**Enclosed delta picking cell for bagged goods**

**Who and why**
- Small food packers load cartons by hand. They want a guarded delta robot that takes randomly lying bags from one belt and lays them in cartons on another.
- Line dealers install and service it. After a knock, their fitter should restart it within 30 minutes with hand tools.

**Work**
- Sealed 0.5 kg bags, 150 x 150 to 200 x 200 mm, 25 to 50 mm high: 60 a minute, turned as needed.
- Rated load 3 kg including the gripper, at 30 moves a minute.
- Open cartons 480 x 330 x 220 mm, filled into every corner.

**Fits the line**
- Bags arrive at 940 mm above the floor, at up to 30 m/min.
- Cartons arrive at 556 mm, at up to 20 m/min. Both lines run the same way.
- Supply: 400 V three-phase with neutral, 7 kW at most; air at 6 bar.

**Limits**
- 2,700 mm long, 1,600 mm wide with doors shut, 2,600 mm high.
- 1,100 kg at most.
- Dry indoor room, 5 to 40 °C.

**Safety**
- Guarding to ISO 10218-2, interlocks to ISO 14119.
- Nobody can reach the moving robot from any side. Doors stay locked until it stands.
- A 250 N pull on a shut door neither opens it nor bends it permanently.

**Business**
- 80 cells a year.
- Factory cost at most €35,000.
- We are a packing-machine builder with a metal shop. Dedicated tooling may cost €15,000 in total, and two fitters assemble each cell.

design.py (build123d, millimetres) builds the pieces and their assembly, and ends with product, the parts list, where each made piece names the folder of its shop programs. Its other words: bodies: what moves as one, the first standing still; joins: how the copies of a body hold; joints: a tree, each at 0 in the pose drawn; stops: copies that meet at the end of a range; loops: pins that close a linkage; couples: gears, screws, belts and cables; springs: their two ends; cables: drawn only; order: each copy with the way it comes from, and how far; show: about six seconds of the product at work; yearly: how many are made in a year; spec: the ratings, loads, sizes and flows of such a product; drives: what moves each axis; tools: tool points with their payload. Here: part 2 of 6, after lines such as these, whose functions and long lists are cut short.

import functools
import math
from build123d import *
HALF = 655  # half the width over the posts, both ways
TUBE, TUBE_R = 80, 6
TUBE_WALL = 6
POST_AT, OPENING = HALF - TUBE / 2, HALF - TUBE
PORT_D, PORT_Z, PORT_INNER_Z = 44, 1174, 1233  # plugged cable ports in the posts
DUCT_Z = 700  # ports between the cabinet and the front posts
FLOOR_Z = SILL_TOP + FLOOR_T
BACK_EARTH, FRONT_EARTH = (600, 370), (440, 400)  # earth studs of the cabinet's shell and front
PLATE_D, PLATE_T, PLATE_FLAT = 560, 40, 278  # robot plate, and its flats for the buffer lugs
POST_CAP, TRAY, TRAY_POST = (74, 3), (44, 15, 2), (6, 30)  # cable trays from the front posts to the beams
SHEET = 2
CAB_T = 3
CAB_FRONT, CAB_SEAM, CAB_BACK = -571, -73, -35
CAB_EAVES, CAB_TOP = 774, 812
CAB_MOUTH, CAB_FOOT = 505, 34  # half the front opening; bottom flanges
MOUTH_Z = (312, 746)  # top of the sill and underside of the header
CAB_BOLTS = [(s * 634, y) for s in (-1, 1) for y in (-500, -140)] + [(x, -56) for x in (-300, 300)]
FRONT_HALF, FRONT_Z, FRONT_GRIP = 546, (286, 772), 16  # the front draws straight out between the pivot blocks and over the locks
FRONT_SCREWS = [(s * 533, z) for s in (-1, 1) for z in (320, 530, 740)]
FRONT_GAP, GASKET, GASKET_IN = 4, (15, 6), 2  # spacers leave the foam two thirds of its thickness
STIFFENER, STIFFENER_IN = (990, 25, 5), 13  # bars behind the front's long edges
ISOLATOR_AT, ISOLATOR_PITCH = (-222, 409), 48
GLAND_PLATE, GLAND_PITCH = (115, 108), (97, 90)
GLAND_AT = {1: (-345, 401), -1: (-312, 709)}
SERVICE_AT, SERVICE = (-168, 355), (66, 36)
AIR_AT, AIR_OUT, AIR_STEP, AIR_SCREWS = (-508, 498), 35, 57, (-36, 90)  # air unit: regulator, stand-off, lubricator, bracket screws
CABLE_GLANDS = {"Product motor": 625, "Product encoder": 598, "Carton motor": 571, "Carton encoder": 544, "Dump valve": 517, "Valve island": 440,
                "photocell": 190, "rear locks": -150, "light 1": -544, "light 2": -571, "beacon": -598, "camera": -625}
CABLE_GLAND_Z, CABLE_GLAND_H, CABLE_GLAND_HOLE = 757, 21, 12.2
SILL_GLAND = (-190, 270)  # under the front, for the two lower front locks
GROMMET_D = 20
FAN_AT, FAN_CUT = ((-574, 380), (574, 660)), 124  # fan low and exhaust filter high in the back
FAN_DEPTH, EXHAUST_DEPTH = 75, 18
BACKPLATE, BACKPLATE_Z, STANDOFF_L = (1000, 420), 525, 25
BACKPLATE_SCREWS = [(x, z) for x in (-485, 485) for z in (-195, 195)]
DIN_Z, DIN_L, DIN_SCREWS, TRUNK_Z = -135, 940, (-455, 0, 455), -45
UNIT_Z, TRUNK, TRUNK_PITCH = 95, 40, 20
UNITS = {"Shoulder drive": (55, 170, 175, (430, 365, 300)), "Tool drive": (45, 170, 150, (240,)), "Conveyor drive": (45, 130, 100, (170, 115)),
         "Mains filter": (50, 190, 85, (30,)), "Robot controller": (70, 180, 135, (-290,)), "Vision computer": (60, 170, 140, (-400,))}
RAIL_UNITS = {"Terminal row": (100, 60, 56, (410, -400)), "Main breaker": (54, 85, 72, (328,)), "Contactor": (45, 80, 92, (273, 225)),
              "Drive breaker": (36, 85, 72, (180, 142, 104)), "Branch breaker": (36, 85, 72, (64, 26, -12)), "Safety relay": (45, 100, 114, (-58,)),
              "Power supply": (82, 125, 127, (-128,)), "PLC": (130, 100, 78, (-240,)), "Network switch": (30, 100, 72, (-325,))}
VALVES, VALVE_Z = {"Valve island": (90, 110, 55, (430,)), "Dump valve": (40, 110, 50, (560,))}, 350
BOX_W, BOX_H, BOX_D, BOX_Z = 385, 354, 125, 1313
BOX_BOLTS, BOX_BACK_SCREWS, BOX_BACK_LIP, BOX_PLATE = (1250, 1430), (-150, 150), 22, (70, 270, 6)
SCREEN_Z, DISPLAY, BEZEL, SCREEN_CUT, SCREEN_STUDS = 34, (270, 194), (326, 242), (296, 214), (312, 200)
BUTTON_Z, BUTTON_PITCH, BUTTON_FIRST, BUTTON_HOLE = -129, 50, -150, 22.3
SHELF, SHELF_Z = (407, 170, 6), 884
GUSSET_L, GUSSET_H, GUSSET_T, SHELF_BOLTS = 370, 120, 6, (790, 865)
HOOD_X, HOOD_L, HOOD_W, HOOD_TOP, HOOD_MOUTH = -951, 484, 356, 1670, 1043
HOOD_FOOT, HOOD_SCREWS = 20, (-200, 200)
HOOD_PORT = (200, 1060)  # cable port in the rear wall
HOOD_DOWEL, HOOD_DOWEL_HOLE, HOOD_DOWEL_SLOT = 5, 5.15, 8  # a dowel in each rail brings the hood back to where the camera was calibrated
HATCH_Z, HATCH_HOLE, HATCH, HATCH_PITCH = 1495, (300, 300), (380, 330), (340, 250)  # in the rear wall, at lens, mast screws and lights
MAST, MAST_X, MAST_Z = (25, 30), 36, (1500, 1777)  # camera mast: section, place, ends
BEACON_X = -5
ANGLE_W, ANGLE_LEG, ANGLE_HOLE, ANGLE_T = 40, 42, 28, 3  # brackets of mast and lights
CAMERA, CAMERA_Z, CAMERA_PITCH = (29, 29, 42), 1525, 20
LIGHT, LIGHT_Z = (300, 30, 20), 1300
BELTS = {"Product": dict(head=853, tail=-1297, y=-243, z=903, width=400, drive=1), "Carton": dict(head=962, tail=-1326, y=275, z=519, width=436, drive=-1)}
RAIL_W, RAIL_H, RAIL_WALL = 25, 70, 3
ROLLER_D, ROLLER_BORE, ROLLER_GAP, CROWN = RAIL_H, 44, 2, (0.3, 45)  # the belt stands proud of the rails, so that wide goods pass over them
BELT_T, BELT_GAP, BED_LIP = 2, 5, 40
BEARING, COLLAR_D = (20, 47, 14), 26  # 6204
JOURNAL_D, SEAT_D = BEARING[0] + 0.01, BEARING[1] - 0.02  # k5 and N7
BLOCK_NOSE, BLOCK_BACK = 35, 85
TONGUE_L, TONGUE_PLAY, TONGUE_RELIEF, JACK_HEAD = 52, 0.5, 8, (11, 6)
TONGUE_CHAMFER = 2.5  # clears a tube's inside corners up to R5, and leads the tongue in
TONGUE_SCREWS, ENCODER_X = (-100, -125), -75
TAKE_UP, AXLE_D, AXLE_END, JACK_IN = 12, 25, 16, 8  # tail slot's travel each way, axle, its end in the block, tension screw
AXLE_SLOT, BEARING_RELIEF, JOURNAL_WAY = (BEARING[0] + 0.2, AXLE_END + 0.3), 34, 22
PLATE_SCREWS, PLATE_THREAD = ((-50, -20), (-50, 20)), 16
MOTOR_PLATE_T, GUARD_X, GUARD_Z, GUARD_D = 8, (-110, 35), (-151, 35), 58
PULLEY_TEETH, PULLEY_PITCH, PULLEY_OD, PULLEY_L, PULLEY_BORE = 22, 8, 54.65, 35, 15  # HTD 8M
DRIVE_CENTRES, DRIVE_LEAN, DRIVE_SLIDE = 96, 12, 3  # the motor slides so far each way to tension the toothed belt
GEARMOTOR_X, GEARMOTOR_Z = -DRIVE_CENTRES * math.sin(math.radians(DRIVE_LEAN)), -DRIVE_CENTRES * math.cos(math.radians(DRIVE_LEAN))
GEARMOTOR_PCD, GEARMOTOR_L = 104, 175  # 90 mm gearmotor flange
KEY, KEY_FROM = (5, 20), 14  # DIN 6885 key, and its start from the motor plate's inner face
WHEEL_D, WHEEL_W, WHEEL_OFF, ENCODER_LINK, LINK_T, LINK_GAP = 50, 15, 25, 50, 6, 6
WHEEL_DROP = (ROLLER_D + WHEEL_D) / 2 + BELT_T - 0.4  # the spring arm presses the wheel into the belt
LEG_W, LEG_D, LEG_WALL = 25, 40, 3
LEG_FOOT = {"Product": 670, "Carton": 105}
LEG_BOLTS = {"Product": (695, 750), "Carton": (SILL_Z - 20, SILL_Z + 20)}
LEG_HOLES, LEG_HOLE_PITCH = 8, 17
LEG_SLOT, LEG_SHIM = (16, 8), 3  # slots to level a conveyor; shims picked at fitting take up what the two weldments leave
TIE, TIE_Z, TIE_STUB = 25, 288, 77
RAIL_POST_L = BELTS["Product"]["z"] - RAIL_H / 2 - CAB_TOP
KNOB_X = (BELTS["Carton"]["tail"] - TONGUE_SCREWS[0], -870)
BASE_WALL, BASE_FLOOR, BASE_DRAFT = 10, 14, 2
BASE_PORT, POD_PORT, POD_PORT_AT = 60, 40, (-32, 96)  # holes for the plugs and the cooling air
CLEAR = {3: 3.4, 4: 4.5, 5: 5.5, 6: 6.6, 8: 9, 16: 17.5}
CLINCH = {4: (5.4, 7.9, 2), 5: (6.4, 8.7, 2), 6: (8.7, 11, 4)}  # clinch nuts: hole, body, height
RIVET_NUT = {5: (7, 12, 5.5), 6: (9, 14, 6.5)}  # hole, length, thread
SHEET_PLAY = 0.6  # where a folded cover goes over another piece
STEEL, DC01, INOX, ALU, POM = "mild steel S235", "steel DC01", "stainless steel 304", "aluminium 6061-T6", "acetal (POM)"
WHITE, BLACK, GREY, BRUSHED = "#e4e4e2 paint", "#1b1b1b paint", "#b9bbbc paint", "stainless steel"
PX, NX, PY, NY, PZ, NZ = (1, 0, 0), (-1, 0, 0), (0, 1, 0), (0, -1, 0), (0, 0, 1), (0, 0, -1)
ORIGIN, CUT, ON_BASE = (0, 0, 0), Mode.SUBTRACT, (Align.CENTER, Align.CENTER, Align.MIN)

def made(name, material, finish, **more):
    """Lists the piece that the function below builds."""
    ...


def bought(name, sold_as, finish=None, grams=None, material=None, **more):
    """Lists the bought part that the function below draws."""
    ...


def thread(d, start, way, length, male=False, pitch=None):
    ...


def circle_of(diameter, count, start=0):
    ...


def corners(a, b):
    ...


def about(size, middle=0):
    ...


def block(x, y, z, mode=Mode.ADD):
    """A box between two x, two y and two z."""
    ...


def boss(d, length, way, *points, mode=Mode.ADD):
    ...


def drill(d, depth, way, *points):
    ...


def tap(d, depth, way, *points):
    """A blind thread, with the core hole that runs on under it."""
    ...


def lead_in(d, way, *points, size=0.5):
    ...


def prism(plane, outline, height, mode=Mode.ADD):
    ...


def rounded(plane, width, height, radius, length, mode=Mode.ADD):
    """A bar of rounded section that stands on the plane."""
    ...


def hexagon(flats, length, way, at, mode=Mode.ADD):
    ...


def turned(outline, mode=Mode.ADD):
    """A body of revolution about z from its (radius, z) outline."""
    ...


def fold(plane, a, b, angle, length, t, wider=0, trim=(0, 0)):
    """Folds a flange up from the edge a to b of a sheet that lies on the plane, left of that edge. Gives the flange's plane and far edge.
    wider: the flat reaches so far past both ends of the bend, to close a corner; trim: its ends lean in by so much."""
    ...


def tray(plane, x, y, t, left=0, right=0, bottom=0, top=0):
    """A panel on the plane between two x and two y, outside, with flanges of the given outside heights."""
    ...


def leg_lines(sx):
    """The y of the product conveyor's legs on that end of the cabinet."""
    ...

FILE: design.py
def cabinet_end(sx):
    """An end wall, with the jamb of the front opening and a foot flange; z as in the cell."""
    at = lambda y, z: (sx * HALF, y, z)
    inward, (gy, gz) = (-sx, 0, 0), GLAND_AT[sx]
    with BuildPart() as part:
        jamb = {"right" if sx > 0 else "left": HALF - CAB_MOUTH}
        tray(Plane(at(0, 0), (0, -sx, 0), inward), sorted((-sx * CAB_FRONT, -sx * CAB_SEAM)), (FLOOR_Z, CAB_EAVES), CAB_T, bottom=CAB_FOOT, **jamb)
        block((sx * CAB_MOUTH, sx * (HALF - 3 * CAB_T)), (CAB_FRONT, CAB_FRONT + CAB_T), (FLOOR_Z, FLOOR_Z + 2 * CAB_T))  # the jamb runs down to the floor
        drill(PORT_D, CAB_T, PY, (sx * POST_AT, CAB_FRONT, DUCT_Z))
        drill(CLINCH[6][0], CAB_T, PY, *[(x, CAB_FRONT, z) for x, z in FRONT_SCREWS if x * sx > 0])
        drill(CLEAR[5], CAB_T, PZ, *[(x, y, FLOOR_Z) for x, y in CAB_BOLTS[:4] if x * sx > 0])
        drill(CLINCH[6][0], CAB_T, inward, *[at(leg_lines(sx)[0], z) for z in LEG_BOLTS["Product"]])
        rounded(Plane(at(gy, gz), PY, inward), GLAND_PITCH[0] - 18, GLAND_PITCH[1] - 18, 6, CAB_T, CUT)
        drill(CLINCH[4][0], CAB_T, inward, *[at(gy + y, gz + z) for y, z in corners(*GLAND_PITCH)])
        if sx > 0:
            drill(12, CAB_T, inward, at(*ISOLATOR_AT))
            drill(CLEAR[4], CAB_T, inward, *[at(ISOLATOR_AT[0] + y, ISOLATOR_AT[1] + z) for y, z in corners(ISOLATOR_PITCH, ISOLATOR_PITCH)])
            drill(CLINCH[5][0], CAB_T, inward, *[at(AIR_AT[0] + y, AIR_AT[1] + 18) for y in AIR_SCREWS])
        else:
            rounded(Plane(at(*SERVICE_AT), PY, inward), SERVICE[0] - 10, SERVICE[1] - 10, 2, CAB_T, CUT)
    return part.part


@made("Cabinet drive end", DC01, WHITE)
def make_cabinet_drive_end():
    return cabinet_end(1)


@made("Cabinet hood end", DC01, WHITE)
def make_cabinet_hood_end():
    return cabinet_end(-1)


VALVE_SCREWS = [(x, VALVE_Z + z) for _, h, _, places in VALVES.values() for x in places for z in about(h + 16)]


@made("Cabinet back", DC01, WHITE)
def make_cabinet_back():
    wrap = CAB_BACK - CAB_SEAM
    with BuildPart() as part:
        tray(Plane((0, CAB_BACK, 0), PX, NY), about(2 * HALF), (FLOOR_Z, CAB_EAVES), CAB_T, left=wrap, right=wrap, bottom=CAB_FOOT)
        for s in (-1, 1):
            block((s * HALF, s * (HALF - CAB_T)), (CAB_SEAM, CAB_BACK - 3 * CAB_T), (FLOOR_Z, FLOOR_Z + 2 * CAB_T))  # the wraps run down to the floor
        drill(CLEAR[5], CAB_T, PZ, *[(x, y, FLOOR_Z) for x, y in CAB_BOLTS[4:]])
        drill(CLINCH[6][0], CAB_T, PX, *[(-HALF, leg_lines(-1)[1], z) for z in LEG_BOLTS["Product"]])
        drill(CLINCH[6][0], CAB_T, NY, *[(x, CAB_BACK, BACKPLATE_Z + z) for x, z in BACKPLATE_SCREWS])
        drill(6, CAB_T, NY, (BACK_EARTH[0], CAB_BACK, BACK_EARTH[1]))
        drill(CABLE_GLAND_HOLE, CAB_T, NY, *[(x, CAB_BACK, CABLE_GLAND_Z) for x in CABLE_GLANDS.values()])
        drill(CLINCH[5][0], CAB_T, NY, *[(x, CAB_BACK, z) for x, z in VALVE_SCREWS])
        for x, z in FAN_AT:
            rounded(Plane((x, CAB_BACK, z), PX, NY), FAN_CUT, FAN_CUT, 2, CAB_T, CUT)
    return part.part


@made("Cabinet lid", DC01, WHITE)
def make_cabinet_lid():
    rim = CAB_TOP - CAB_EAVES
    with BuildPart() as part:
        tray(Plane(ORIGIN, NX, NZ), about(2 * HALF), (CAB_FRONT, CAB_BACK), CAB_T, rim, rim, rim, rim)
    return part.part


def mouth_strip(z):
    """Lies between the two jambs and in their plane; z as in the cell."""
    with BuildPart() as part:
        block(about(2 * CAB_MOUTH), (CAB_FRONT, CAB_FRONT + CAB_T), z)
    return part.part


@made("Cabinet sill", DC01, WHITE)
def make_cabinet_sill():
    with BuildPart() as part:
        add(mouth_strip((FLOOR_Z, MOUTH_Z[0])))
        drill(CABLE_GLAND_HOLE, CAB_T, PY, (SILL_GLAND[0], CAB_FRONT, SILL_GLAND[1]))
    return part.part


@made("Cabinet header", DC01, WHITE)
def make_cabinet_header():
    return mouth_strip((MOUTH_Z[1], CAB_EAVES))


@made("Cabinet front", DC01, GREY)
def make_cabinet_front():
    """Overlaps jambs, sill and header; its top edge is folded out as a grip."""
    with BuildPart() as part:
        tray(Plane(ORIGIN, PX, NY), about(2 * FRONT_HALF), FRONT_Z, SHEET, top=FRONT_GRIP)
        drill(7.5, SHEET, NY, *[(x, 0, z) for x, z in FRONT_SCREWS])
        drill(6, SHEET, NY, (FRONT_EARTH[0], 0, FRONT_EARTH[1]))
    return part.part


@made("Front stiffener", STEEL, GREY)
def make_front_stiffener():
    with BuildPart() as part:
        Box(*STIFFENER, align=(Align.CENTER, Align.MIN, Align.CENTER))
    return part.part


@bought("Front gasket", "self-adhesive closed-cell EPDM foam strip 15 x 6, 3 m", "black rubber", 35, "foam")
def make_front_gasket():
    with BuildPart() as part:
        for out, mode in ((GASKET_IN + GASKET[0], Mode.ADD), (GASKET_IN, CUT)):
            block(about(2 * (CAB_MOUTH + out)), (0, GASKET[1]), (MOUTH_Z[0] - out, MOUTH_Z[1] + out), mode)
    return part.part


@made("Gland plate", DC01, "#9c9ea0 paint")
def make_gland_plate():
    with BuildPart() as part:
        rounded(Plane.XY, *GLAND_PLATE, 6, SHEET)
        drill(CLEAR[4], SHEET, PZ, *[(x, y, 0) for x, y in corners(*GLAND_PITCH)])
    return part.part


made("Dark gland plate", DC01, "#333333 paint", folder="gland_plate")(make_gland_plate)


UNIT_SCREWS = [(x, UNIT_Z + z) for _, h, _, places in UNITS.values() for x in places for z in about(h + 16)]
BACKPLATE_NUTS = UNIT_SCREWS + [(x, z) for x in DIN_SCREWS for z in (DIN_Z, TRUNK_Z)]


@made("Backplate", "galvanised steel DX51D", "zinc steel")
def make_backplate():
    with BuildPart() as part:
        rounded(Plane.XY, *BACKPLATE, 5, CAB_T)
        drill(CLEAR[6], CAB_T, PZ, *[(x, z, 0) for x, z in BACKPLATE_SCREWS])
        drill(CLINCH[5][0], CAB_T, PZ, *[(x, z, 0) for x, z in BACKPLATE_NUTS])
    return part.part


@bought("Standoff", "hexagon standoff M6 x 25, male-female", "zinc steel", 14, "steel", threads=[thread(6, ORIGIN, NZ, 8, True), thread(6, (0, 0, STANDOFF_L), NZ, 12)])
def make_standoff():
    with BuildPart() as part:
        hexagon(10, STANDOFF_L, PZ, ORIGIN)
        boss(6, 8, NZ, ORIGIN)
        drill(6, 12, NZ, (0, 0, STANDOFF_L))
    return part.part


@bought("DIN rail", "top-hat rail 35 x 7.5, EN 60715, 940 long", "zinc steel", 310, "steel")
def make_din_rail():
    with BuildPart() as part:
        half = [(13.5, 0), (13.5, 6.5), (17.5, 6.5), (17.5, 7.5), (12.5, 7.5), (12.5, 1)]
        prism(Plane.YZ.offset(-DIN_L / 2), half + [(-y, z) for y, z in reversed(half)], DIN_L)
        drill(CLEAR[5], 1, PZ, *[(x, 0, 0) for x in DIN_SCREWS])
    return part.part


@bought("Wiring duct", "slotted wiring duct 40 x 40, 940 long", "grey plastic", 380, "PVC")
def make_wiring_duct():
    with BuildPart() as part:
        block(about(DIN_L), about(TRUNK), (0, TRUNK))
        block(about(DIN_L), about(TRUNK - 4), (2, TRUNK), CUT)
        with Locations((0, 0, 5)), GridLocations(TRUNK_PITCH, 0, DIN_L // TRUNK_PITCH, 1):
            Box(10, TRUNK, TRUNK, align=ON_BASE, mode=CUT)
        drill(CLEAR[5], 2, PZ, *[(x, 0, 0) for x in DIN_SCREWS])
    return part.part


def panel_unit(name):
    """A boxed unit with two ears and two raised plug blocks on its front."""
    w, h, d, _ = (UNITS | VALVES)[name]
    with BuildPart() as part:
        block(about(w), about(h + 30), (0, 3))
        block(about(w), about(h), (3, d))
        drill(CLEAR[5], 3, PZ, *[(0, y, 0) for y in about(h + 16)])
        block((-w / 2 + 4, -2), (-h / 2 + 10, 0), (d, d + 10))
        block((2, w / 2 - 4), (10, 40), (d, d + 6))
    return part.part


def rail_unit(name):
    """A unit whose sprung foot snaps over the rail's two edges; z = 0 on the backplate."""
    w, h, d, _ = RAIL_UNITS[name]
    with BuildPart() as part:
        prism(Plane.YZ.offset(-w / 2), [(-h / 2, 4), (-17.7, 4), (-17, 6.5), (-17.55, 6.5), (-17.55, 7.5), (17.55, 7.5), (17.55, 6.5), (17, 6.5), (17.7, 4), (h / 2, 4),
                                        (h / 2, d - 18), (22, d - 18), (22, d), (-22, d), (-22, d - 18), (-h / 2, d - 18)], w)
    return part.part


for unit, sold_as, colour, grams in [
        ("Shoulder drive", "AC servo drive 1 kW, 230 V, 7.6 A rated, 23 A peak, STO, brake output, monitored braking resistor built in, fault contact", "#2c2f33 plastic", 1600),
        ("Tool drive", "AC servo drive 100 W, 230 V, 1.6 A rated, 5.8 A peak, STO", "#2c2f33 plastic", 900),
        ("Conveyor drive", "brushless motor driver 200 W, 230 V, 1.5 A rated, 5 A peak", "#d9d9d4 plastic", 600),
        ("Mains filter", "mains filter 3-phase with neutral, 400 V, 16 A", "zinc steel", 1100),
        ("Valve island", "valve island, 2 x 5/2 solenoid valve behind a regulator, full-pressure outlet, pressure switch, silencers, 24 V 2 W", "aluminium", 550),
        ("Dump valve", "safety exhaust valve 3/2 G1/4, spring-vented, monitored, with soft start and silencer, 24 V 2 W", "aluminium", 450),
        ("Robot controller", "delta robot controller 24 V 30 W, EtherCAT, 2 encoder inputs", "#3b4a5c paint", 1400),
        ("Vision computer", "fanless vision computer 24 V 60 W, PoE, light output", "#222222 paint", 1800)]:
    bought(unit, sold_as, colour, grams, "aluminium")(functools.partial(panel_unit, unit))
for unit, sold_as, colour, grams in [
        ("Terminal row", "16 rail terminal blocks 4 mm2, 32 A, with earth terminals and four 4 A fuse terminals", "grey plastic", 180),
        ("Main breaker", "circuit breaker 3-pole C16, 400 V", "white plastic", 360),
        ("Drive breaker", "circuit breaker 2-pole C10, 230 V", "white plastic", 240),
        ("Branch breaker", "circuit breaker 2-pole C6, 230 V", "white plastic", 240),
        ("Contactor", "contactor 3-pole 18 A, coil 24 V, mirror contact", "#55585c plastic", 480),
        ("Safety relay", "configurable safety relay 24 V, PL e, two-channel inputs, delayed and guard-lock outputs, manual reset", "yellow plastic", 300),
        ("Power supply", "rail power supply 230 V to 24 V 20 A", "aluminium", 1300),
        ("PLC", "PLC 24 V, 24 inputs, 16 outputs, Ethernet", "#3a3d40 plastic", 450),
        ("Network switch", "Ethernet switch, 5 ports, 24 V", "#30507a paint", 250)]:
    bought(unit, sold_as, colour, grams, "PC")(functools.partial(rail_unit, unit))


def snap_frame(w, h, depth):
    """The body of a fitting that snaps into a w x h cut-out in the cabinet's wall."""
    rounded(Plane(ORIGIN, PX, NZ), w - 0.2, h - 0.2, 2, depth)
    for s in (-1, 1):
        prism(Plane.XZ.offset(-5), [(s * (w / 2 - 1), -CAB_T), (s * (w / 2 + 0.5), -CAB_T), (s * (w / 2 - 1), -CAB_T - 6)], 10)


def louvre(depth):
    with BuildPart() as part:
        rounded(Plane.XY, FAN_CUT + 24, FAN_CUT + 24, 5, 8)
        snap_frame(FAN_CUT, FAN_CUT, depth)
        for k in range(-4, 5):
            block(about(FAN_CUT - 12), about(6, 11 * k), (-4, 8), CUT)
        drill(FAN_CUT - 10, depth - 4, PZ, (0, 0, -depth))
    return part.part


@bought("Filter fan", "snap-in filter fan 124 x 124, wall to 3 mm, 24 V 6 W, 55 m3/h", "#d0d0cc plastic", 800, "ABS")
def make_filter_fan():
    return louvre(FAN_DEPTH)


@bought("Exhaust filter", "snap-in exhaust filter 124 x 124, wall to 3 mm", "#d0d0cc plastic", 175, "ABS")
def make_exhaust_filter():
    return louvre(EXHAUST_DEPTH)


@bought("Service port", "snap-in service port, RJ45 and USB, with flap", "#6d6f72 plastic", 45, "ABS")
def make_service_port():
    with BuildPart() as part:
        rounded(Plane.XY, *SERVICE, 2, 3)
        snap_frame(SERVICE[0] - 10, SERVICE[1] - 10, 25)
    return part.part


def grommet(t, hole=GROMMET_D):
    with BuildPart() as part:
        r = hole / 2
        turned([(r - 2, 2), (r + 2.5, 2), (r + 2.5, 0), (r, 0), (r, -t), (r + 1, -t), (r, -t - 2), (r - 2, -t - 2)])
    return part.part


bought("Post grommet", "rubber grommet, hole 20, panel 6, bore 16", "black rubber", 2, "rubber")(functools.partial(grommet, TUBE_WALL))
bought("Cap grommet", "rubber grommet, hole 44, panel 3, bore 40", "black rubber", 4, "rubber")(functools.partial(grommet, POST_CAP[1], PORT_D))
bought("Plate grommet", "rubber cable sleeve, hole 44, 40 long, bore 40", "black rubber", 15, "rubber")(functools.partial(grommet, PLATE_T, PORT_D))
bought("Base grommet", "rubber grommet, hole 40, panel 14, bore 36", "black rubber", 6, "rubber")(functools.partial(grommet, BASE_FLOOR, POD_PORT))
bought("Hood grommet", "rubber grommet, hole 20, panel 2, bore 16", "black rubber", 2, "rubber")(functools.partial(grommet, SHEET))
DUCT_GRIP = CAB_FRONT + CAB_T + OPENING + TUBE_WALL  # through jamb, gap and post
bought("Duct grommet", "rubber grommet, hole 44, panel 13, bore 40", "black rubber", 7, "rubber")(functools.partial(grommet, DUCT_GRIP, PORT_D))
bought("Box grommet", "rubber grommet, hole 44, panel 8, bore 40", "black rubber", 5, "rubber")(functools.partial(grommet, SHEET + TUBE_WALL, PORT_D))


@bought("Mains gland", "cable gland M25 x 1.5, cable 11 to 17", "grey plastic", 25, "PA6", threads=[thread(25, ORIGIN, NZ, 12, True, 1.5)])
def make_mains_gland():
    with BuildPart() as part:
        hexagon(30, 6, PZ, ORIGIN)
        turned([(0, -12), (12.5, -12), (12.5, 6), (14.5, 6), (14.5, 24), (10, 30), (0, 30)])
        drill(14, 42, PZ, (0, 0, -12))
    return part.part


@bought("Gland nut", "lock nut M25 x 1.5", "grey plastic", 4, "PA6", threads=[thread(25, ORIGIN, PZ, 6, pitch=1.5)])
def make_gland_nut():
    with BuildPart() as part:
        hexagon(32, 6, PZ, ORIGIN)
        drill(25, 6, PZ, ORIGIN)
    return part.part


@bought("Cable gland", "cable gland M12 x 1.5, cable 3.5 to 7, IP68", "grey plastic", 4, "PA6", threads=[thread(12, ORIGIN, NZ, 8, True, 1.5)])
def make_cable_gland():
    with BuildPart() as part:
        hexagon(15, 5, PZ, ORIGIN)
        turned([(0, -8), (6, -8), (6, 5), (7.5, 5), (7.5, CABLE_GLAND_H - 4), (5, CABLE_GLAND_H), (0, CABLE_GLAND_H)])
        drill(7.2, CABLE_GLAND_H + 8, PZ, (0, 0, -8))
    return part.part


@bought("Cable gland nut", "lock nut M12 x 1.5", "grey plastic", 1, "PA6", threads=[thread(12, ORIGIN, PZ, 5, pitch=1.5)])
def make_cable_gland_nut():
    return nut(12, 18, 5)


@bought("Earth lug", "ring terminal M6 for 6 mm2", "nickel", 2, "copper")
def make_earth_lug():
    with BuildPart() as part:
        boss(12, 1, PZ, ORIGIN)
        block(about(6), (0, 10), (0, 1))
        block(about(6), (10, 20), (0, 6))
        drill(6.4, 1, PZ, ORIGIN)
    return part.part


ISOLATOR = "lockable isolator handle, red on yellow, plate 64 x 64"
ISOLATOR_HOLES = corners(ISOLATOR_PITCH, ISOLATOR_PITCH)


@bought("Isolator plate", ISOLATOR, "#d8d020 plastic", 20, "ABS")
def make_isolator_plate():
    with BuildPart() as part:
        rounded(Plane.XY, 64, 64, 4, 8)
        drill(8.2, 8, PZ, ORIGIN)
        drill(CLEAR[4], 8, PZ, *[(x, y, 0) for x, y in ISOLATOR_HOLES])
        drill(8, 3, NZ, *[(x, y, 8) for x, y in ISOLATOR_HOLES])
    return part.part


@bought("Isolator handle", ISOLATOR, "#e01820 plastic", 22, "PA6")
def make_isolator_handle():
    with BuildPart() as part:
        turned([(0, -CAB_T - 10), (4, -CAB_T - 10), (4, 8), (28, 8), (28, 20), (26, 22), (0, 22)])
        rounded(Plane.XY.offset(22), 11, 50, 4, 14)
    return part.part


@bought("Isolator body", "load-break switch 32 A, 400 V, 3-pole, for panel mounting", "black plastic", 170, "PA6", threads=[thread(4, (x, y, -CAB_T), NZ, 12) for x, y in ISOLATOR_HOLES])
def make_isolator_body():
    with BuildPart() as part:
        rounded(Plane((0, 0, -CAB_T), PX, NZ), 58, 58, 3, 48)
        drill(8.2, 10, NZ, (0, 0, -CAB_T))
        drill(4, 12, NZ, *[(x, y, -CAB_T) for x, y in ISOLATOR_HOLES])
    return part.part


AIR_UNIT = "air preparation unit G1/4: lockable venting slide valve, filter regulator with gauge, lubricator and outlet elbow, 0.05 to 0.9 MPa"


@bought("Air unit", AIR_UNIT, "#2f5fc0 paint", 520, "aluminium")
def make_air_unit():
    """Regulator and lubricator heads on their wall bracket: x along the wall, -y out of it, z up."""
    with BuildPart() as part:
        block((AIR_SCREWS[0] - 8, AIR_SCREWS[1] + 8), (0, -3), (10, 26))
        block((22, 35), (0, -AIR_OUT), (-12, 26))
        rounded(Plane((0, -AIR_OUT, -26)), 44, 44, 5, 53)
        rounded(Plane((AIR_STEP, -AIR_OUT, -26)), 44, 44, 5, 43)
        drill(CLEAR[5], 3, NY, *[(x, 0, 18) for x in AIR_SCREWS])
    return part.part


@bought("Regulator knob", AIR_UNIT, "black plastic", 20, "POM")
def make_regulator_knob():
    with BuildPart() as part:
        turned([(0, 0), (17, 0), (17, 10), (15, 12), (15, 38), (13, 40), (0, 40)])
    return part.part


@bought("Small knob", AIR_UNIT, "black plastic", 4, "POM")
def make_small_knob():
    with BuildPart() as part:
        turned([(0, 0), (5, 0), (5, 6), (8.5, 6), (8.5, 17), (0, 17)])
    return part.part


@bought("Air bowl", AIR_UNIT, "#e2e4e8 plastic", 45, "PC")
def make_air_bowl():
    with BuildPart() as part:
        turned([(17, 0), (19, 0), (19, -66), (16, -73), (10, -76), (0, -76), (0, -74), (9, -74), (14.5, -71), (17, -65)])
    return part.part


@bought("Air gauge", AIR_UNIT, "white plastic", 25, "ABS")
def make_air_gauge():
    with BuildPart() as part:
        turned([(0, 0), (13, 0), (13, 9), (11.5, 9), (11.5, 8), (0, 8)])
    return part.part


@bought("Air inlet", AIR_UNIT, "chrome", 70, "brass")
def make_air_inlet():
    """The slide valve: pushed back and padlocked, it shuts off the line and vents the cell."""
    with BuildPart() as part:
        hexagon(22, 10, PZ, ORIGIN)
        turned([(0, 10), (8, 10), (8, 16), (14, 16), (14, 40), (8, 40), (8, 50), (6, 50), (6, 66), (0, 66)])
        drill(7, 66, PZ, ORIGIN)
    return part.part


OUTLET = (13, 22)  # the elbow's corner from the lubricator, and its mouth below the corner


@bought("Air outlet", AIR_UNIT, "chrome", 30, "brass")
def make_air_outlet():
    with BuildPart() as part:
        hexagon(17, 5, PZ, ORIGIN)
        boss(14, OUTLET[0] + 7, PZ, ORIGIN)
        boss(13, OUTLET[1], NY, (0, 0, OUTLET[0]))
        drill(6, OUTLET[0] + 3, PZ, ORIGIN)
        drill(8, OUTLET[1], NY, (0, 0, OUTLET[0]))
    return part.part


# ================================================================ Operator box, shelf and hood

BUTTON_X = [BUTTON_FIRST + k * BUTTON_PITCH for k in range(6)]
BOX_BACK_Z = BOX_D - 7


@made("Operator box", DC01, "#d6d6d6 paint")
def make_operator_box():
    """Its face lies on z = 0 and looks up; y is upright in the cell."""
    # its four corner seams are welded and ground flush, and are drawn as hairline gaps
    wall = lambda z: (BOX_W / 2, z - BOX_Z, -TUBE / 2)
    with BuildPart() as part:
        tray(Plane(ORIGIN, NX, NZ), about(BOX_W), about(BOX_H), SHEET, BOX_D, BOX_D, BOX_D, BOX_D)
        rounded(Plane((0, SCREEN_Z, -SHEET)), *SCREEN_CUT, 2, SHEET, CUT)
        drill(CLEAR[4], SHEET, NZ, *[(x, SCREEN_Z + y, 0) for x, y in corners(*SCREEN_STUDS)])
        drill(BUTTON_HOLE, SHEET, NZ, *[(x, BUTTON_Z, 0) for x in BUTTON_X])
        drill(CLEAR[6], SHEET, NX, *map(wall, BOX_BOLTS))
        drill(PORT_D, SHEET, NX, wall(PORT_Z))
        for s in (-1, 1):
            drill(CLEAR[4], SHEET, (0, -s, 0), *[(x, s * BOX_H / 2, 6 - BOX_BACK_Z) for x in BOX_BACK_SCREWS])
    return part.part


@made("Operator box back", DC01, "#d6d6d6 paint")
def make_operator_box_back():
    h = BOX_H - 2 * SHEET - SHEET_PLAY
    with BuildPart() as part:
        tray(Plane.XY, about(BOX_W - 2 * SHEET - 1), about(h), SHEET, bottom=BOX_BACK_LIP + 3, top=BOX_BACK_LIP + 3)
        for s in (-1, 1):
            drill(CLINCH[4][0], SHEET, (0, -s, 0), *[(x, s * h / 2, BOX_D - BOX_BACK_Z + 6) for x in BOX_BACK_SCREWS])
    return part.part


@made("Box clamp plate", STEEL, GREY)
def make_box_clamp_plate():
    """Inside the operator box, it spreads the pull of the two bolts over the thin wall"""
    with BuildPart() as part:
        rounded(Plane.XY, *BOX_PLATE[:2], 5, BOX_PLATE[2])
        drill(CLEAR[6], BOX_PLATE[2], PZ, *[(0, y, 0) for y in about(BOX_BOLTS[1] - BOX_BOLTS[0])])
    return part.part


TOUCH_PANEL = "touch panel 12 inch, 24 V 15 W, Ethernet"


@bought("Touch panel", TOUCH_PANEL, "#d6d6d6 plastic", 1700, "ABS", threads=[thread(4, (x, y, 0), NZ, 10, True) for x, y in corners(*SCREEN_STUDS)])
def make_touch_panel():
    with BuildPart() as part:
        rounded(Plane.XY, *BEZEL, 4, 4)
        rounded(Plane(ORIGIN, PX, NZ), SCREEN_CUT[0] - 1, SCREEN_CUT[1] - 1, 3, 42)
        block(about(DISPLAY[0] + 2.4), about(DISPLAY[1] + 2.4), (1, 4), CUT)
        boss(4, 10, NZ, *[(x, y, 0) for x, y in corners(*SCREEN_STUDS)])
    return part.part


@bought("Touch glass", TOUCH_PANEL, "#26282a plastic", 300, "glass")
def make_touch_glass():
    with BuildPart() as part:
        block(about(DISPLAY[0]), about(DISPLAY[1]), (1, 3.5))
    return part.part


BARREL = dict(threads=[thread(22, ORIGIN, NZ, 14, True, 1.5)])


def button_barrel():
    turned([(0, -14), (11, -14), (11, 0), (14.75, 0), (14.75, 9), (13.5, 11), (0, 11)])


def push_button():
    with BuildPart() as part:
        button_barrel()
        turned([(0, 11), (11.25, 11), (11.25, 13), (10, 14), (0, 14)])
    return part.part


bought("Reset button", "push button 22 mm, lit 24 V, yellow, 1 NO", "#d8cc18 plastic", 15, "PC", **BARREL)(push_button)
bought("Start button", "push button 22 mm, lit 24 V, green, 1 NO", "#3fb52a plastic", 15, "PC", **BARREL)(push_button)
bought("Pause button", "push button 22 mm, lit 24 V, amber, 1 NC", "#ffb414 plastic", 15, "PC", **BARREL)(push_button)


@bought("Emergency stop", "emergency stop button 22 mm, 36 mm head, twist release, 2 NC", "#dc1218 plastic", 28, "PA6", **BARREL)
def make_emergency_stop():
    with BuildPart() as part:
        button_barrel()
        turned([(0, 11), (10, 11), (10, 15), (18, 15), (18, 22), (14, 26), (0, 27)])
    return part.part


@bought("Selector", "selector switch 22 mm, 2 positions, 1 NO", "black plastic", 20, "PA6", **BARREL)
def make_selector():
    with BuildPart() as part:
        button_barrel()
        rounded(Plane.XY.offset(11), 8, 26, 3, 15)
    return part.part


@bought("Key switch", "key selector switch 22 mm, 2 positions, 1 NO + 1 NC", "black plastic", 40, "PA6", **BARREL)
def make_key_switch():
    with BuildPart() as part:
        button_barrel()
        boss(21, 9, PZ, (0, 0, 11))
        rounded(Plane((-2, 0, 32), PY, PX), 24, 26, 5, 4)
    return part.part


@bought("Contact block", "fixing ring with contact and lamp blocks for a 22 mm operator, 10 A", "grey plastic", 33, "PA6", threads=[thread(22, (0, 0, -SHEET), NZ, 12, pitch=1.5)])
def make_contact_block():
    with BuildPart() as part:
        boss(29, 16, NZ, (0, 0, -SHEET))
        drill(22, 13, NZ, (0, 0, -SHEET))
        block(about(22), about(30), (-SHEET - 16, -50))
    return part.part


@made("Shelf", STEEL, "#d6d6d6 paint")
def make_shelf():
    with BuildPart() as part:
        rounded(Plane.XY, *SHELF[:2], 6, SHELF[2])
    return part.part


@made("Shelf gusset", STEEL, "#d6d6d6 paint")
def make_shelf_gusset():
    """Its foot lies on the post at x = 0; its top edge carries the shelf at z = 0."""
    web, bend = Plane((0, TUBE / 2 - 2, 0), PX, NY), 2 * GUSSET_T
    with BuildPart() as part:
        prism(web, [(-bend, -GUSSET_H), (-bend, 0), (-GUSSET_L, 0), (-GUSSET_L, -12), (-25, -GUSSET_H)], GUSSET_T)
        fold(web, (-bend, -GUSSET_H), (-bend, 0), 90, TUBE - 4 - bend, GUSSET_T)
        drill(CLEAR[6], GUSSET_T, NX, *[(0, 0, z - SHELF_Z) for z in SHELF_BOLTS])
    return part.part


HOOD_Z = BELTS["Product"]["z"] + RAIL_H / 2

HOOD_H = HOOD_TOP - HOOD_Z - SHEET


HOOD_FOOT_Y = -(BELTS["Product"]["width"] - RAIL_W - HOOD_W) / 2 - SHEET  # over the rail's middle
HATCH_SCREWS = corners(*HATCH_PITCH)


def hood_side():
    """A side wall, inner face on y = 0, with a foot folded outward onto the conveyor's rail."""
    with BuildPart() as part:
        tray(Plane(ORIGIN, PX, NY), about(HOOD_L), (0, HOOD_H), SHEET, bottom=HOOD_FOOT + SHEET)
        drill(CLEAR[5], SHEET, PZ, *[(x, HOOD_FOOT_Y, 0) for x in HOOD_SCREWS])
    return part.part


@made("Hood front", DC01, BLACK)
def make_hood_front():
    with BuildPart() as part:
        add(hood_side())
        drill(HOOD_DOWEL_HOLE, SHEET, PZ, (0, HOOD_FOOT_Y, 0))
    return part.part


@made("Hood back", DC01, BLACK)
def make_hood_back():
    with BuildPart() as part:
        add(hood_side())
        with BuildSketch(), Locations((0, HOOD_FOOT_Y)):
            SlotOverall(HOOD_DOWEL_SLOT, HOOD_DOWEL_HOLE, rotation=90)
        extrude(amount=SHEET, mode=CUT)
        drill(GROMMET_D, SHEET, NY, (-HOOD_PORT[0], 0, HOOD_PORT[1] - HOOD_Z))
        rounded(Plane((0, 0, HATCH_Z - HOOD_Z), PX, NY), *HATCH_HOLE, 15, SHEET, CUT)
        drill(CLINCH[6][0], SHEET, NY, *[(x, 0, HATCH_Z - HOOD_Z + z) for x, z in HATCH_SCREWS])
    return part.part


@made("Hood hatch", DC01, BLACK)
def make_hood_hatch():
    with BuildPart() as part:
        rounded(Plane.XY, *HATCH, 8, SHEET)
        drill(7.5, SHEET, PZ, *[(x, y, 0) for x, y in HATCH_SCREWS])
    return part.part


@made("Hood end", DC01, BLACK)
def make_hood_end():
    with BuildPart() as part:
        tray(Plane.XY, about(HOOD_W - 2 * SHEET), (HOOD_MOUTH - HOOD_Z, HOOD_H), SHEET, left=24, right=24)
    return part.part


@made("Hood top", DC01, BLACK)
def make_hood_top():
    with BuildPart() as part:
        block(about(HOOD_L), about(HOOD_W), (0, SHEET))
        block(about(MAST[0] + 1, MAST_X), about(MAST[1] + 1), (0, SHEET), CUT)
        drill(BUTTON_HOLE, SHEET, PZ, (BEACON_X, 0, 0))
    return part.part


@made("Hood angle", DC01, BLACK)
def make_hood_angle():
    """Welded inside the hood by its plain leg; the other takes the mast or a light."""
    with BuildPart() as part:
        tray(Plane.XY, about(ANGLE_W), (0, ANGLE_LEG), ANGLE_T, bottom=ANGLE_LEG - 10)
        drill(CLEAR[5], ANGLE_T, PZ, *[(x, ANGLE_HOLE, 0) for x in about(16)])
    return part.part


@made("Camera mast", ALU, "#a4a6a8 paint")
def make_camera_mast():
    """z as in the cell; three pairs of threads set the camera's height."""
    with BuildPart() as part:
        block(about(MAST[0]), about(MAST[1]), MAST_Z)
        tap(5, 10, NX, *[(MAST[0] / 2, y, HOOD_TOP - SHEET - ANGLE_HOLE + z) for y in about(16) for z in (-40, -20, 0)])
        drill(CLEAR[3], MAST[0], NX, *[(MAST[0] / 2, 0, z) for z in about(CAMERA_PITCH, CAMERA_Z)])
    return part.part


@bought("Camera", "2D GigE camera, 5 MP, PoE, with 8 mm C-mount lens", "#2a2a2a paint", 190, "aluminium", threads=[thread(3, (CAMERA[0] / 2, 0, z), NX, 6) for z in about(CAMERA_PITCH)])
def make_camera():
    with BuildPart() as part:
        Box(*CAMERA)
        turned([(0, -21), (14, -21), (14, -33), (16, -33), (16, -66), (13, -66), (13, -63), (0, -63)])
        block(about(14), about(14), (21, 33))
        drill(3, 6, NX, *[(CAMERA[0] / 2, 0, z) for z in about(CAMERA_PITCH)])
    return part.part


@bought("Bar light", "LED bar light 300 mm, white, 24 V 9 W", "aluminium", 260, "aluminium", threads=[thread(5, (x, 0, 0), NZ, 8) for x in about(16)])
def make_bar_light():
    with BuildPart() as part:
        block(about(LIGHT[0]), about(LIGHT[1]), (-LIGHT[2], 0))
        block(about(LIGHT[0] - 12), about(LIGHT[1] - 6), (-LIGHT[2], 2 - LIGHT[2]), CUT)
        drill(5, 8, NZ, *[(x, 0, 0) for x in about(16)])
    return part.part


@bought("Beacon", "LED beacon 22 mm mount, red, 24 V", "#dc1218 plastic", 30, "PC", **BARREL)
def make_beacon():
    with BuildPart() as part:
        turned([(0, -14), (11, -14), (11, 0), (17.5, 0), (17.5, 32), (15, 35), (0, 35)])
    return part.part


# ================================================================ Conveyors

def inner_width(belt):
    return BELTS[belt]["width"] - 2 * RAIL_W


def rail_ends(belt):
    return BELTS[belt]["tail"] + BLOCK_BACK, BELTS[belt]["head"] - BLOCK_BACK


def side_rail(belt):
    """x as in the cell."""
    (x0, x1), facts = rail_ends(belt), BELTS[belt]
    with BuildPart() as part:
        rounded(Plane.YZ.offset(x0), RAIL_W, RAIL_H, RAIL_WALL, x1 - x0)
        block((x0, x1), about(RAIL_W - 2 * RAIL_WALL), about(RAIL_H - 2 * RAIL_WALL), CUT)
        drill(CLEAR[6], RAIL_WALL, PZ, *[(x, 0, -RAIL_H / 2) for u in TONGUE_SCREWS for x in (facts["head"] + u, facts["tail"] - u)])
        if belt == "Product":
            drill(RIVET_NUT[5][0], RAIL_WALL, NZ, *[(HOOD_X + x, 0, RAIL_H / 2) for x in HOOD_SCREWS])
            drill(HOOD_DOWEL, RAIL_WALL, NZ, (HOOD_X, 0, RAIL_H / 2))
        else:
            drill(CLEAR[6], RAIL_WALL, NZ, (KNOB_X[0], 0, RAIL_H / 2))
            drill(RIVET_NUT[6][0], RAIL_WALL, NZ, (KNOB_X[1], 0, RAIL_H / 2))
    return part.part


def bed_length(belt):
    return (rail_ends(belt)[1] - rail_ends(belt)[0]) / 2


def bed(belt):
    """One half of the slide bed: its top at z = 0 carries the belt."""
    with BuildPart() as part:
        tray(Plane(ORIGIN, NX, NZ), about(bed_length(belt)), about(inner_width(belt)), SHEET, bottom=BED_LIP, top=BED_LIP)
    return part.part


def belt_loop(belt):
    span = BELTS[belt]["head"] - BELTS[belt]["tail"]
    with BuildPart() as part:
        with BuildSketch(Plane.XZ), Locations((-span / 2, 0)):
            SlotCenterToCenter(span, ROLLER_D + 2 * BELT_T)
            SlotCenterToCenter(span, ROLLER_D, mode=CUT)
        extrude(amount=inner_width(belt) / 2 - BELT_GAP, both=True)
    return part.part


def roller_half(belt):
    return inner_width(belt) / 2 - ROLLER_GAP


def roller_end(belt):
    """One end of a roller tube, from the bore outward and back along the crown."""
    end, seat = roller_half(belt), SEAT_D / 2
    return [(ROLLER_BORE / 2, end - BEARING[2]), (seat, end - BEARING[2]), (seat, end - 0.5), (seat + 0.5, end),
            (ROLLER_D / 2 - CROWN[0] - 0.5, end), (ROLLER_D / 2 - CROWN[0], end - 0.5), (ROLLER_D / 2, end - CROWN[1])]


def roller(belt):
    with BuildPart() as part:
        turned(roller_end(belt) + [(r, -z) for r, z in reversed(roller_end(belt))])
    return part.part


def axle_end(belt):
    end, shoulder = inner_width(belt) / 2 + AXLE_END, roller_half(belt) - BEARING[2]
    return [(JOURNAL_D / 2 - 1, end), (JOURNAL_D / 2, end - 1), (JOURNAL_D / 2, shoulder), (AXLE_D / 2, shoulder)]


def axle(belt):
    """The tail roller's fixed axle, with a thread across each end for its tension screw."""
    half = [(0, axle_end(belt)[0][1]), *axle_end(belt)]
    with BuildPart() as part:
        turned(half + [(r, -z) for r, z in reversed(half)])
        drill(6, JOURNAL_D, PX, *[(-JOURNAL_D / 2, 0, z) for z in about(inner_width(belt) + 2 * JACK_IN)])
    return part.part


def leg(belt):
    """A channel whose back lies on y = 0; z as in the cell."""
    z = (LEG_FOOT[belt], BELTS[belt]["z"] - RAIL_H / 2)
    with BuildPart() as part:
        block(about(LEG_W), (0, LEG_D), z)
        block(about(LEG_W - 2 * LEG_WALL), (LEG_WALL, LEG_D), z, CUT)
        with BuildSketch(Plane.XZ), Locations(*[(0, h) for h in LEG_BOLTS[belt]]):
            SlotOverall(*LEG_SLOT, rotation=90)
        extrude(amount=-LEG_WALL, mode=CUT)
    return part.part


@made("Product rail", INOX, "#d2d3d3 paint")
def make_product_rail():
    return side_rail("Product")


@made("Carton rail", INOX, "#d2d3d3 paint")
def make_carton_rail():
    return side_rail("Carton")


@made("Product bed", INOX, BRUSHED)
def make_product_bed():
    return bed("Product")


@made("Carton bed", INOX, BRUSHED)
def make_carton_bed():
    return bed("Carton")


@made("Product roller", STEEL, "zinc steel")
def make_product_roller():
    return roller("Product")


@made("Carton roller", STEEL, "zinc steel")
def make_carton_roller():
    return roller("Carton")


@made("Product axle", INOX, BRUSHED)
def make_product_axle():
    return axle("Product")


@made("Carton axle", INOX, BRUSHED)
def make_carton_axle():
    return axle("Carton")


@made("Product leg", INOX, "#77797b paint")
def make_product_leg():
    return leg("Product")


@made("Perforated leg", INOX, "#3a3b3c paint")
def make_perforated_leg():
    """The rear leg at the hood end, with a row of holes for cable ties."""
    with BuildPart() as part:
        add(leg("Product"))
        drill(7, LEG_W, PX, *[(-LEG_W / 2, LEG_D / 2, LEG_FOOT["Product"] + 55 + k * LEG_HOLE_PITCH) for k in range(LEG_HOLES)])
    return part.part


@made("Carton leg", INOX, "#77797b paint")
def make_carton_leg():
    return leg("Carton")


@made("Leg shim", INOX, BRUSHED)
def make_leg_shim():
    """Hangs over a bolt between a leg and the cell; cut 1 to 5 thick, and drawn as the middle one"""
    with BuildPart() as part:
        with BuildSketch():
            RectangleRounded(LEG_W, LEG_W + 5, 3)
            with Locations((0, -LEG_W / 2)):
                SlotCenterToCenter(LEG_W, CLEAR[6], rotation=90, mode=CUT)
        extrude(amount=LEG_SHIM)
    return part.part


@bought("Product belt", "antistatic PU conveyor belt 340 x 4510 x 2, open, with plastic lace and pin", "#4a4c4e plastic", 3400, "rubber", flexible=True)
def make_product_belt():
    return belt_loop("Product")


@bought("Carton belt", "antistatic PVC conveyor belt 376 x 4790 x 2, open, with plastic lace and pin", "#4a4c4e plastic", 4100, "rubber", flexible=True)
def make_carton_belt():
    return belt_loop("Carton")


def tie(length):
    with BuildPart() as part:
        rounded(Plane.XY, TIE, TIE, 2, length)
        block(about(TIE - 4), about(TIE - 4), (0, length), CUT)
    return part.part


@made("Leg tie", INOX, "#77797b paint")
def make_leg_tie():
    return tie(inner_width("Carton"))


@made("Tie stub", INOX, "#77797b paint")
def make_tie_stub():
    return tie(TIE_STUB)


@made("Rail post", INOX, "#77797b paint")
def make_rail_post():
    """Stands the product conveyor's far rail on the cabinet, halfway along"""
    return tie(RAIL_POST_L)


TONGUE_W, TONGUE_H = RAIL_W - 2 * RAIL_WALL - 2 * TONGUE_PLAY, RAIL_H - 2 * RAIL_WALL - 2 * TONGUE_PLAY
BLOCK_BOTTOM = -RAIL_W


def end_block():
    """The body of a rail's end block: its inner face on z = 0, the roller's axis on z, the tongue toward -x. Either edge may lie below."""
    tip, neck, cheeks = -BLOCK_BACK - TONGUE_L, -BLOCK_BACK - TONGUE_RELIEF / 2, about(TONGUE_W, -RAIL_W / 2)
    block((-BLOCK_BACK, BLOCK_NOSE), about(RAIL_H), (BLOCK_BOTTOM, 0))
    side = [(-BLOCK_BACK, TONGUE_H / 2), (tip + TONGUE_CHAMFER, TONGUE_H / 2), (tip, TONGUE_H / 2 - TONGUE_CHAMFER)]
    prism(Plane.XY.offset(cheeks[0]), side + [(x, -y) for x, y in reversed(side)], TONGUE_W)
    drill(TONGUE_RELIEF, TONGUE_W, NZ, *[(neck, y, cheeks[1]) for y in about(TONGUE_H)])
    for z in cheeks:  # chamfers along the tongue's edges and across its tip
        with Locations(*[Location((tip, y, z), (45, 0, 0)) for y in about(TONGUE_H)]):
            Box(2 * (neck - tip), *[TONGUE_CHAMFER * math.sqrt(2)] * 2, mode=CUT)
        with Locations(Location((tip, 0, z), (0, 45, 0))):
            Box(TONGUE_CHAMFER * math.sqrt(2), RAIL_H, TONGUE_CHAMFER * math.sqrt(2), mode=CUT)
    for s in (-1, 1):
        tap(6, 16, (0, -s, 0), *[(x, s * TONGUE_H / 2, -RAIL_W / 2) for x in TONGUE_SCREWS])


def bearing_seat():
    drill(SEAT_D, BEARING[2], NZ, ORIGIN)
    drill(BEARING_RELIEF, BEARING[2] + 2, NZ, ORIGIN)
    lead_in(SEAT_D, NZ, ORIGIN)


@made("Head block", ALU, "#d2d3d3 paint")
def make_head_block():
    with BuildPart() as part:
        end_block()
        bearing_seat()
        for s in (-1, 1):
            tap(6, 16, (0, -s, 0), (ENCODER_X, s * RAIL_H / 2, -RAIL_W / 2))
    return part.part


@made("Drive block", ALU, "#d2d3d3 paint")
def make_drive_block():
    with BuildPart() as part:
        end_block()
        bearing_seat()
        drill(JOURNAL_WAY, RAIL_W, NZ, ORIGIN)
        tap(8, PLATE_THREAD, PZ, *[(x, y, BLOCK_BOTTOM) for x, y in PLATE_SCREWS])
    return part.part


@made("Tail block", ALU, "#d2d3d3 paint")
def make_tail_block():
    with BuildPart() as part:
        end_block()
        with BuildSketch():
            SlotCenterToCenter(2 * TAKE_UP, AXLE_SLOT[0])
        extrude(amount=-AXLE_SLOT[1], mode=CUT)
        drill(CLEAR[6], BLOCK_NOSE, NX, (BLOCK_NOSE, 0, -JACK_IN))
        drill(*JACK_HEAD, NX, (BLOCK_NOSE, 0, -JACK_IN))
    return part.part


# Journals: z = 0 at the roller's end; the plug is pressed into the tube
PLUG_R = SEAT_D / 2 + 0.03
JOURNAL_PLUG = [(0, -BEARING[2]), (PLUG_R - 1, -BEARING[2]), (PLUG_R, 1 - BEARING[2]), (PLUG_R, 0), (COLLAR_D / 2, 0), (COLLAR_D / 2, ROLLER_GAP), (JOURNAL_D / 2, ROLLER_GAP)]
SEAT_END, PLATE_IN = ROLLER_GAP + BEARING[2], ROLLER_GAP + RAIL_W
PULLEY_FROM = MOTOR_PLATE_T + 2
SHAFT_END = PLATE_IN + PULLEY_FROM + PULLEY_L
JOURNAL = JOURNAL_PLUG + [(JOURNAL_D / 2, SEAT_END), (JOURNAL_D / 2 - 1, SEAT_END + 1), (0, SEAT_END + 1)]
DRIVE_JOURNAL = JOURNAL_PLUG + [(JOURNAL_D / 2, SEAT_END), (9, SEAT_END + 1), (9, PLATE_IN + PULLEY_FROM), (PULLEY_BORE / 2 - 0.01, PLATE_IN + PULLEY_FROM),
                                (PULLEY_BORE / 2 - 0.01, SHAFT_END - 1), (PULLEY_BORE / 2 - 1, SHAFT_END), (0, SHAFT_END)]
KEY_FLOOR = PULLEY_BORE / 2 - 3


def key_shape(width, length, floor, middle, height, mode=Mode.ADD):
    """A round-ended key, or its seat, on the +x side of a shaft along z."""
    with BuildSketch(Plane((floor, 0, middle), PZ, PX)) as outline:
        SlotOverall(length, width)
    extrude(outline.sketch, height, PX, mode=mode)


@made("Journal", INOX, BRUSHED)
def make_journal():
    with BuildPart() as part:
        turned(JOURNAL)
    return part.part


@made("Drive journal", INOX, BRUSHED)
def make_drive_journal():
    with BuildPart() as part:
        turned(DRIVE_JOURNAL)
        key_shape(*KEY, KEY_FLOOR, PLATE_IN + KEY_FROM + KEY[1] / 2, KEY[0], CUT)
    return part.part


@bought("Key", "parallel key DIN 6885 A 5 x 5 x 20", "steel", 4, "steel")
def make_key():
    with BuildPart() as part:
        key_shape(*KEY, KEY_FLOOR, KEY_FROM + KEY[1] / 2, KEY[0])
    return part.part


@bought("Bearing inner ring", "BEARING 6204")
def make_bearing_inner_ring():
    with BuildPart() as part:
        turned([(BEARING[0] / 2, 0), (14.3, 0), (14.3, BEARING[2]), (BEARING[0] / 2, BEARING[2])])
    return part.part


@bought("Bearing outer ring", "BEARING 6204")
def make_bearing_outer_ring():
    r, w = BEARING[1] / 2, BEARING[2]
    with BuildPart() as part:
        turned([(14.6, 0), (r - 0.3, 0), (r, 0.3), (r, w - 0.3), (r - 0.3, w), (14.6, w)])
    return part.part


GEARMOTOR_HOLES = circle_of(GEARMOTOR_PCD, 4, 45)
GUARD_MID, GUARD_W, GUARD_H = (sum(GUARD_X) / 2, sum(GUARD_Z) / 2), GUARD_X[1] - GUARD_X[0], GUARD_Z[1] - GUARD_Z[0]
MOTOR_PLATE = (GUARD_W - 2 * SHEET - 1, GUARD_H - 2 * SHEET - SHEET_PLAY)


@made("Motor plate", ALU, "#bfc0c1 paint")
def make_motor_plate():
    """The head roller's axis is z; y is upright in the cell."""
    with BuildPart() as part:
        rounded(Plane((*GUARD_MID, 0)), *MOTOR_PLATE, 3, MOTOR_PLATE_T)
        drill(24, MOTOR_PLATE_T, PZ, ORIGIN)
        with BuildSketch(), Locations((GEARMOTOR_X, GEARMOTOR_Z)):
            SlotCenterToCenter(2 * DRIVE_SLIDE, 41, rotation=90 - DRIVE_LEAN)
            with Locations(*GEARMOTOR_HOLES):
                SlotCenterToCenter(2 * DRIVE_SLIDE, CLEAR[8], rotation=90 - DRIVE_LEAN)
        extrude(amount=MOTOR_PLATE_T, mode=CUT)
        drill(CLEAR[8], MOTOR_PLATE_T, PZ, *[(x, y, 0) for x, y in PLATE_SCREWS])
        for s in (-1, 1):
            tap(4, 8, (0, -s, 0), (GUARD_MID[0], GUARD_MID[1] + s * MOTOR_PLATE[1] / 2, MOTOR_PLATE_T / 2))
    return part.part


@made("Drive guard", INOX, "#d8d8d6 paint")
def make_drive_guard():
    with BuildPart() as part:
        tray(Plane((0, 0, GUARD_D), NX, NZ), about(GUARD_W), about(GUARD_H), SHEET, *[GUARD_D] * 4)
        for s in (-1, 1):
            drill(CLEAR[4], SHEET, (0, -s, 0), (0, s * GUARD_H / 2, MOTOR_PLATE_T / 2))
    return part.part


def gearhead():
    """Its face lies on z = 0, the shaft points to +z."""
    with BuildPart() as part:
        rounded(Plane(ORIGIN, PX, NZ), 90, 90, 6, 30)
        boss(40, 4, PZ, ORIGIN)
        drill(18.1, 26, NZ, (0, 0, 4))
        drill(8, 14, NZ, *[(x, y, 0) for x, y in GEARMOTOR_HOLES])
    return part.part


def gearmotor_body():
    with BuildPart() as part:
        rounded(Plane((0, 0, -30), PX, NZ), 90, 90, 6, 14)
        boss(80, 60, NZ, (0, 0, -44))
        for size in ((88, 22), (22, 88)):  # ribs between the screws' ways
            rounded(Plane((0, 0, -44), PX, NZ), *size, 4, 60)
        rounded(Plane((0, 0, -104), PX, NZ), 82, 82, 9, GEARMOTOR_L - 104)
        boss(12, 10, NX, (-41, 0, 30 - GEARMOTOR_L))
    return part.part


def gearmotor_shaft():
    end = PULLEY_FROM + PULLEY_L
    with BuildPart() as part:
        turned([(0, -22), (9, -22), (9, PULLEY_FROM), (PULLEY_BORE / 2, PULLEY_FROM), (PULLEY_BORE / 2, end - 1), (PULLEY_BORE / 2 - 1, end), (0, end)])
        key_shape(*KEY, KEY_FLOOR, KEY_FROM + KEY[1] / 2, KEY[0])
    return part.part


for belt, sold_as in (("Product", "brushless motor with gearhead, 200 W, 230 V, 20:1, 150 rpm, 11 N m"), ("Carton", "brushless motor with gearhead, 200 W, 230 V, 30:1, 100 rpm, 17 N m")):
    bought(f"{belt} gearhead", sold_as, "#8b8d8f paint", 1300, "aluminium", threads=[thread(8, (x, y, 0), NZ, 14) for x, y in GEARMOTOR_HOLES])(gearhead)
    bought(f"{belt} motor", sold_as, "#141414 paint", 2600, "aluminium")(gearmotor_body)
    bought(f"{belt} motor shaft", sold_as, "steel", 150, "steel")(gearmotor_shaft)

TOOTH_D, TOOTH_R = 5, PULLEY_OD / 2 - 0.7


@bought("Pulley", "timing pulley HTD 8M, 22 teeth, 20 mm belt, bore 15, keyway", "aluminium", 170, "aluminium", threads=[thread(5, (PULLEY_BORE / 2 + 2.3, 0, 6), PX, 10)])
def make_pulley():
    with BuildPart() as part:
        with BuildSketch(Plane.XY.offset(11.5)):
            Circle(PULLEY_OD / 2)
            with PolarLocations(TOOTH_R, PULLEY_TEETH, 90):
                Circle(TOOTH_D / 2 + 0.2, mode=CUT)
        extrude(amount=22)
        boss(40, 10, PZ, ORIGIN)
        boss(60, 1.5, PZ, (0, 0, 10), (0, 0, PULLEY_L - 1.5))
        drill(PULLEY_BORE, PULLEY_L, PZ, ORIGIN)
        block((0, PULLEY_BORE / 2 + 2.3), about(KEY[0]), (0, PULLEY_L), CUT)
        drill(5, 20, PX, (0, 0, 6))
    return part.part


@bought("Timing belt", "timing belt HTD 8M, 20 wide, endless, 368 long, 46 teeth", "black rubber", 42, "rubber", flexible=True)
def make_timing_belt():
    wrap = [p for p in circle_of(2 * TOOTH_R, PULLEY_TEETH, 90) if p[0] < 0.01]
    teeth = wrap + [(DRIVE_CENTRES - x, y) for x, y in wrap] + [(x, s * TOOTH_R) for x in range(PULLEY_PITCH, DRIVE_CENTRES, PULLEY_PITCH) for s in (-1, 1)]
    with BuildPart() as part:
        with BuildSketch():
            with Locations((DRIVE_CENTRES / 2, 0)):
                SlotCenterToCenter(DRIVE_CENTRES, PULLEY_OD + 4.4)
                SlotCenterToCenter(DRIVE_CENTRES, PULLEY_OD, mode=CUT)
            with Locations(*teeth):
                Circle(TOOTH_D / 2)
        extrude(amount=10, both=True)
    return part.part


ENCODER = "measuring-wheel encoder on spring arm, 2000 pulses, 24 V, wheel 50"
ENCODER_TOP = WHEEL_DROP - RAIL_H / 2 - LINK_GAP - LINK_T
ENCODER_FOOT = ENCODER_TOP - 29


@bought("Belt encoder", ENCODER, "#46484a paint", 260, "aluminium")
def make_belt_encoder():
    """The wheel's middle is the origin; body and foot lie toward -y."""
    with BuildPart() as part:
        block((ENCODER_X - 10, ENCODER_X + 10), (-WHEEL_OFF - 10, -8), (ENCODER_FOOT, ENCODER_TOP))
        block((ENCODER_X, 0), (-12, -8), (-12, 12))
        boss(35, 36, NY, (0, -8, 0))
        drill(6.1, 20, NY, (0, -8, 0))
        drill(CLEAR[5], 40, PZ, (ENCODER_X, -WHEEL_OFF, ENCODER_FOOT))
    return part.part
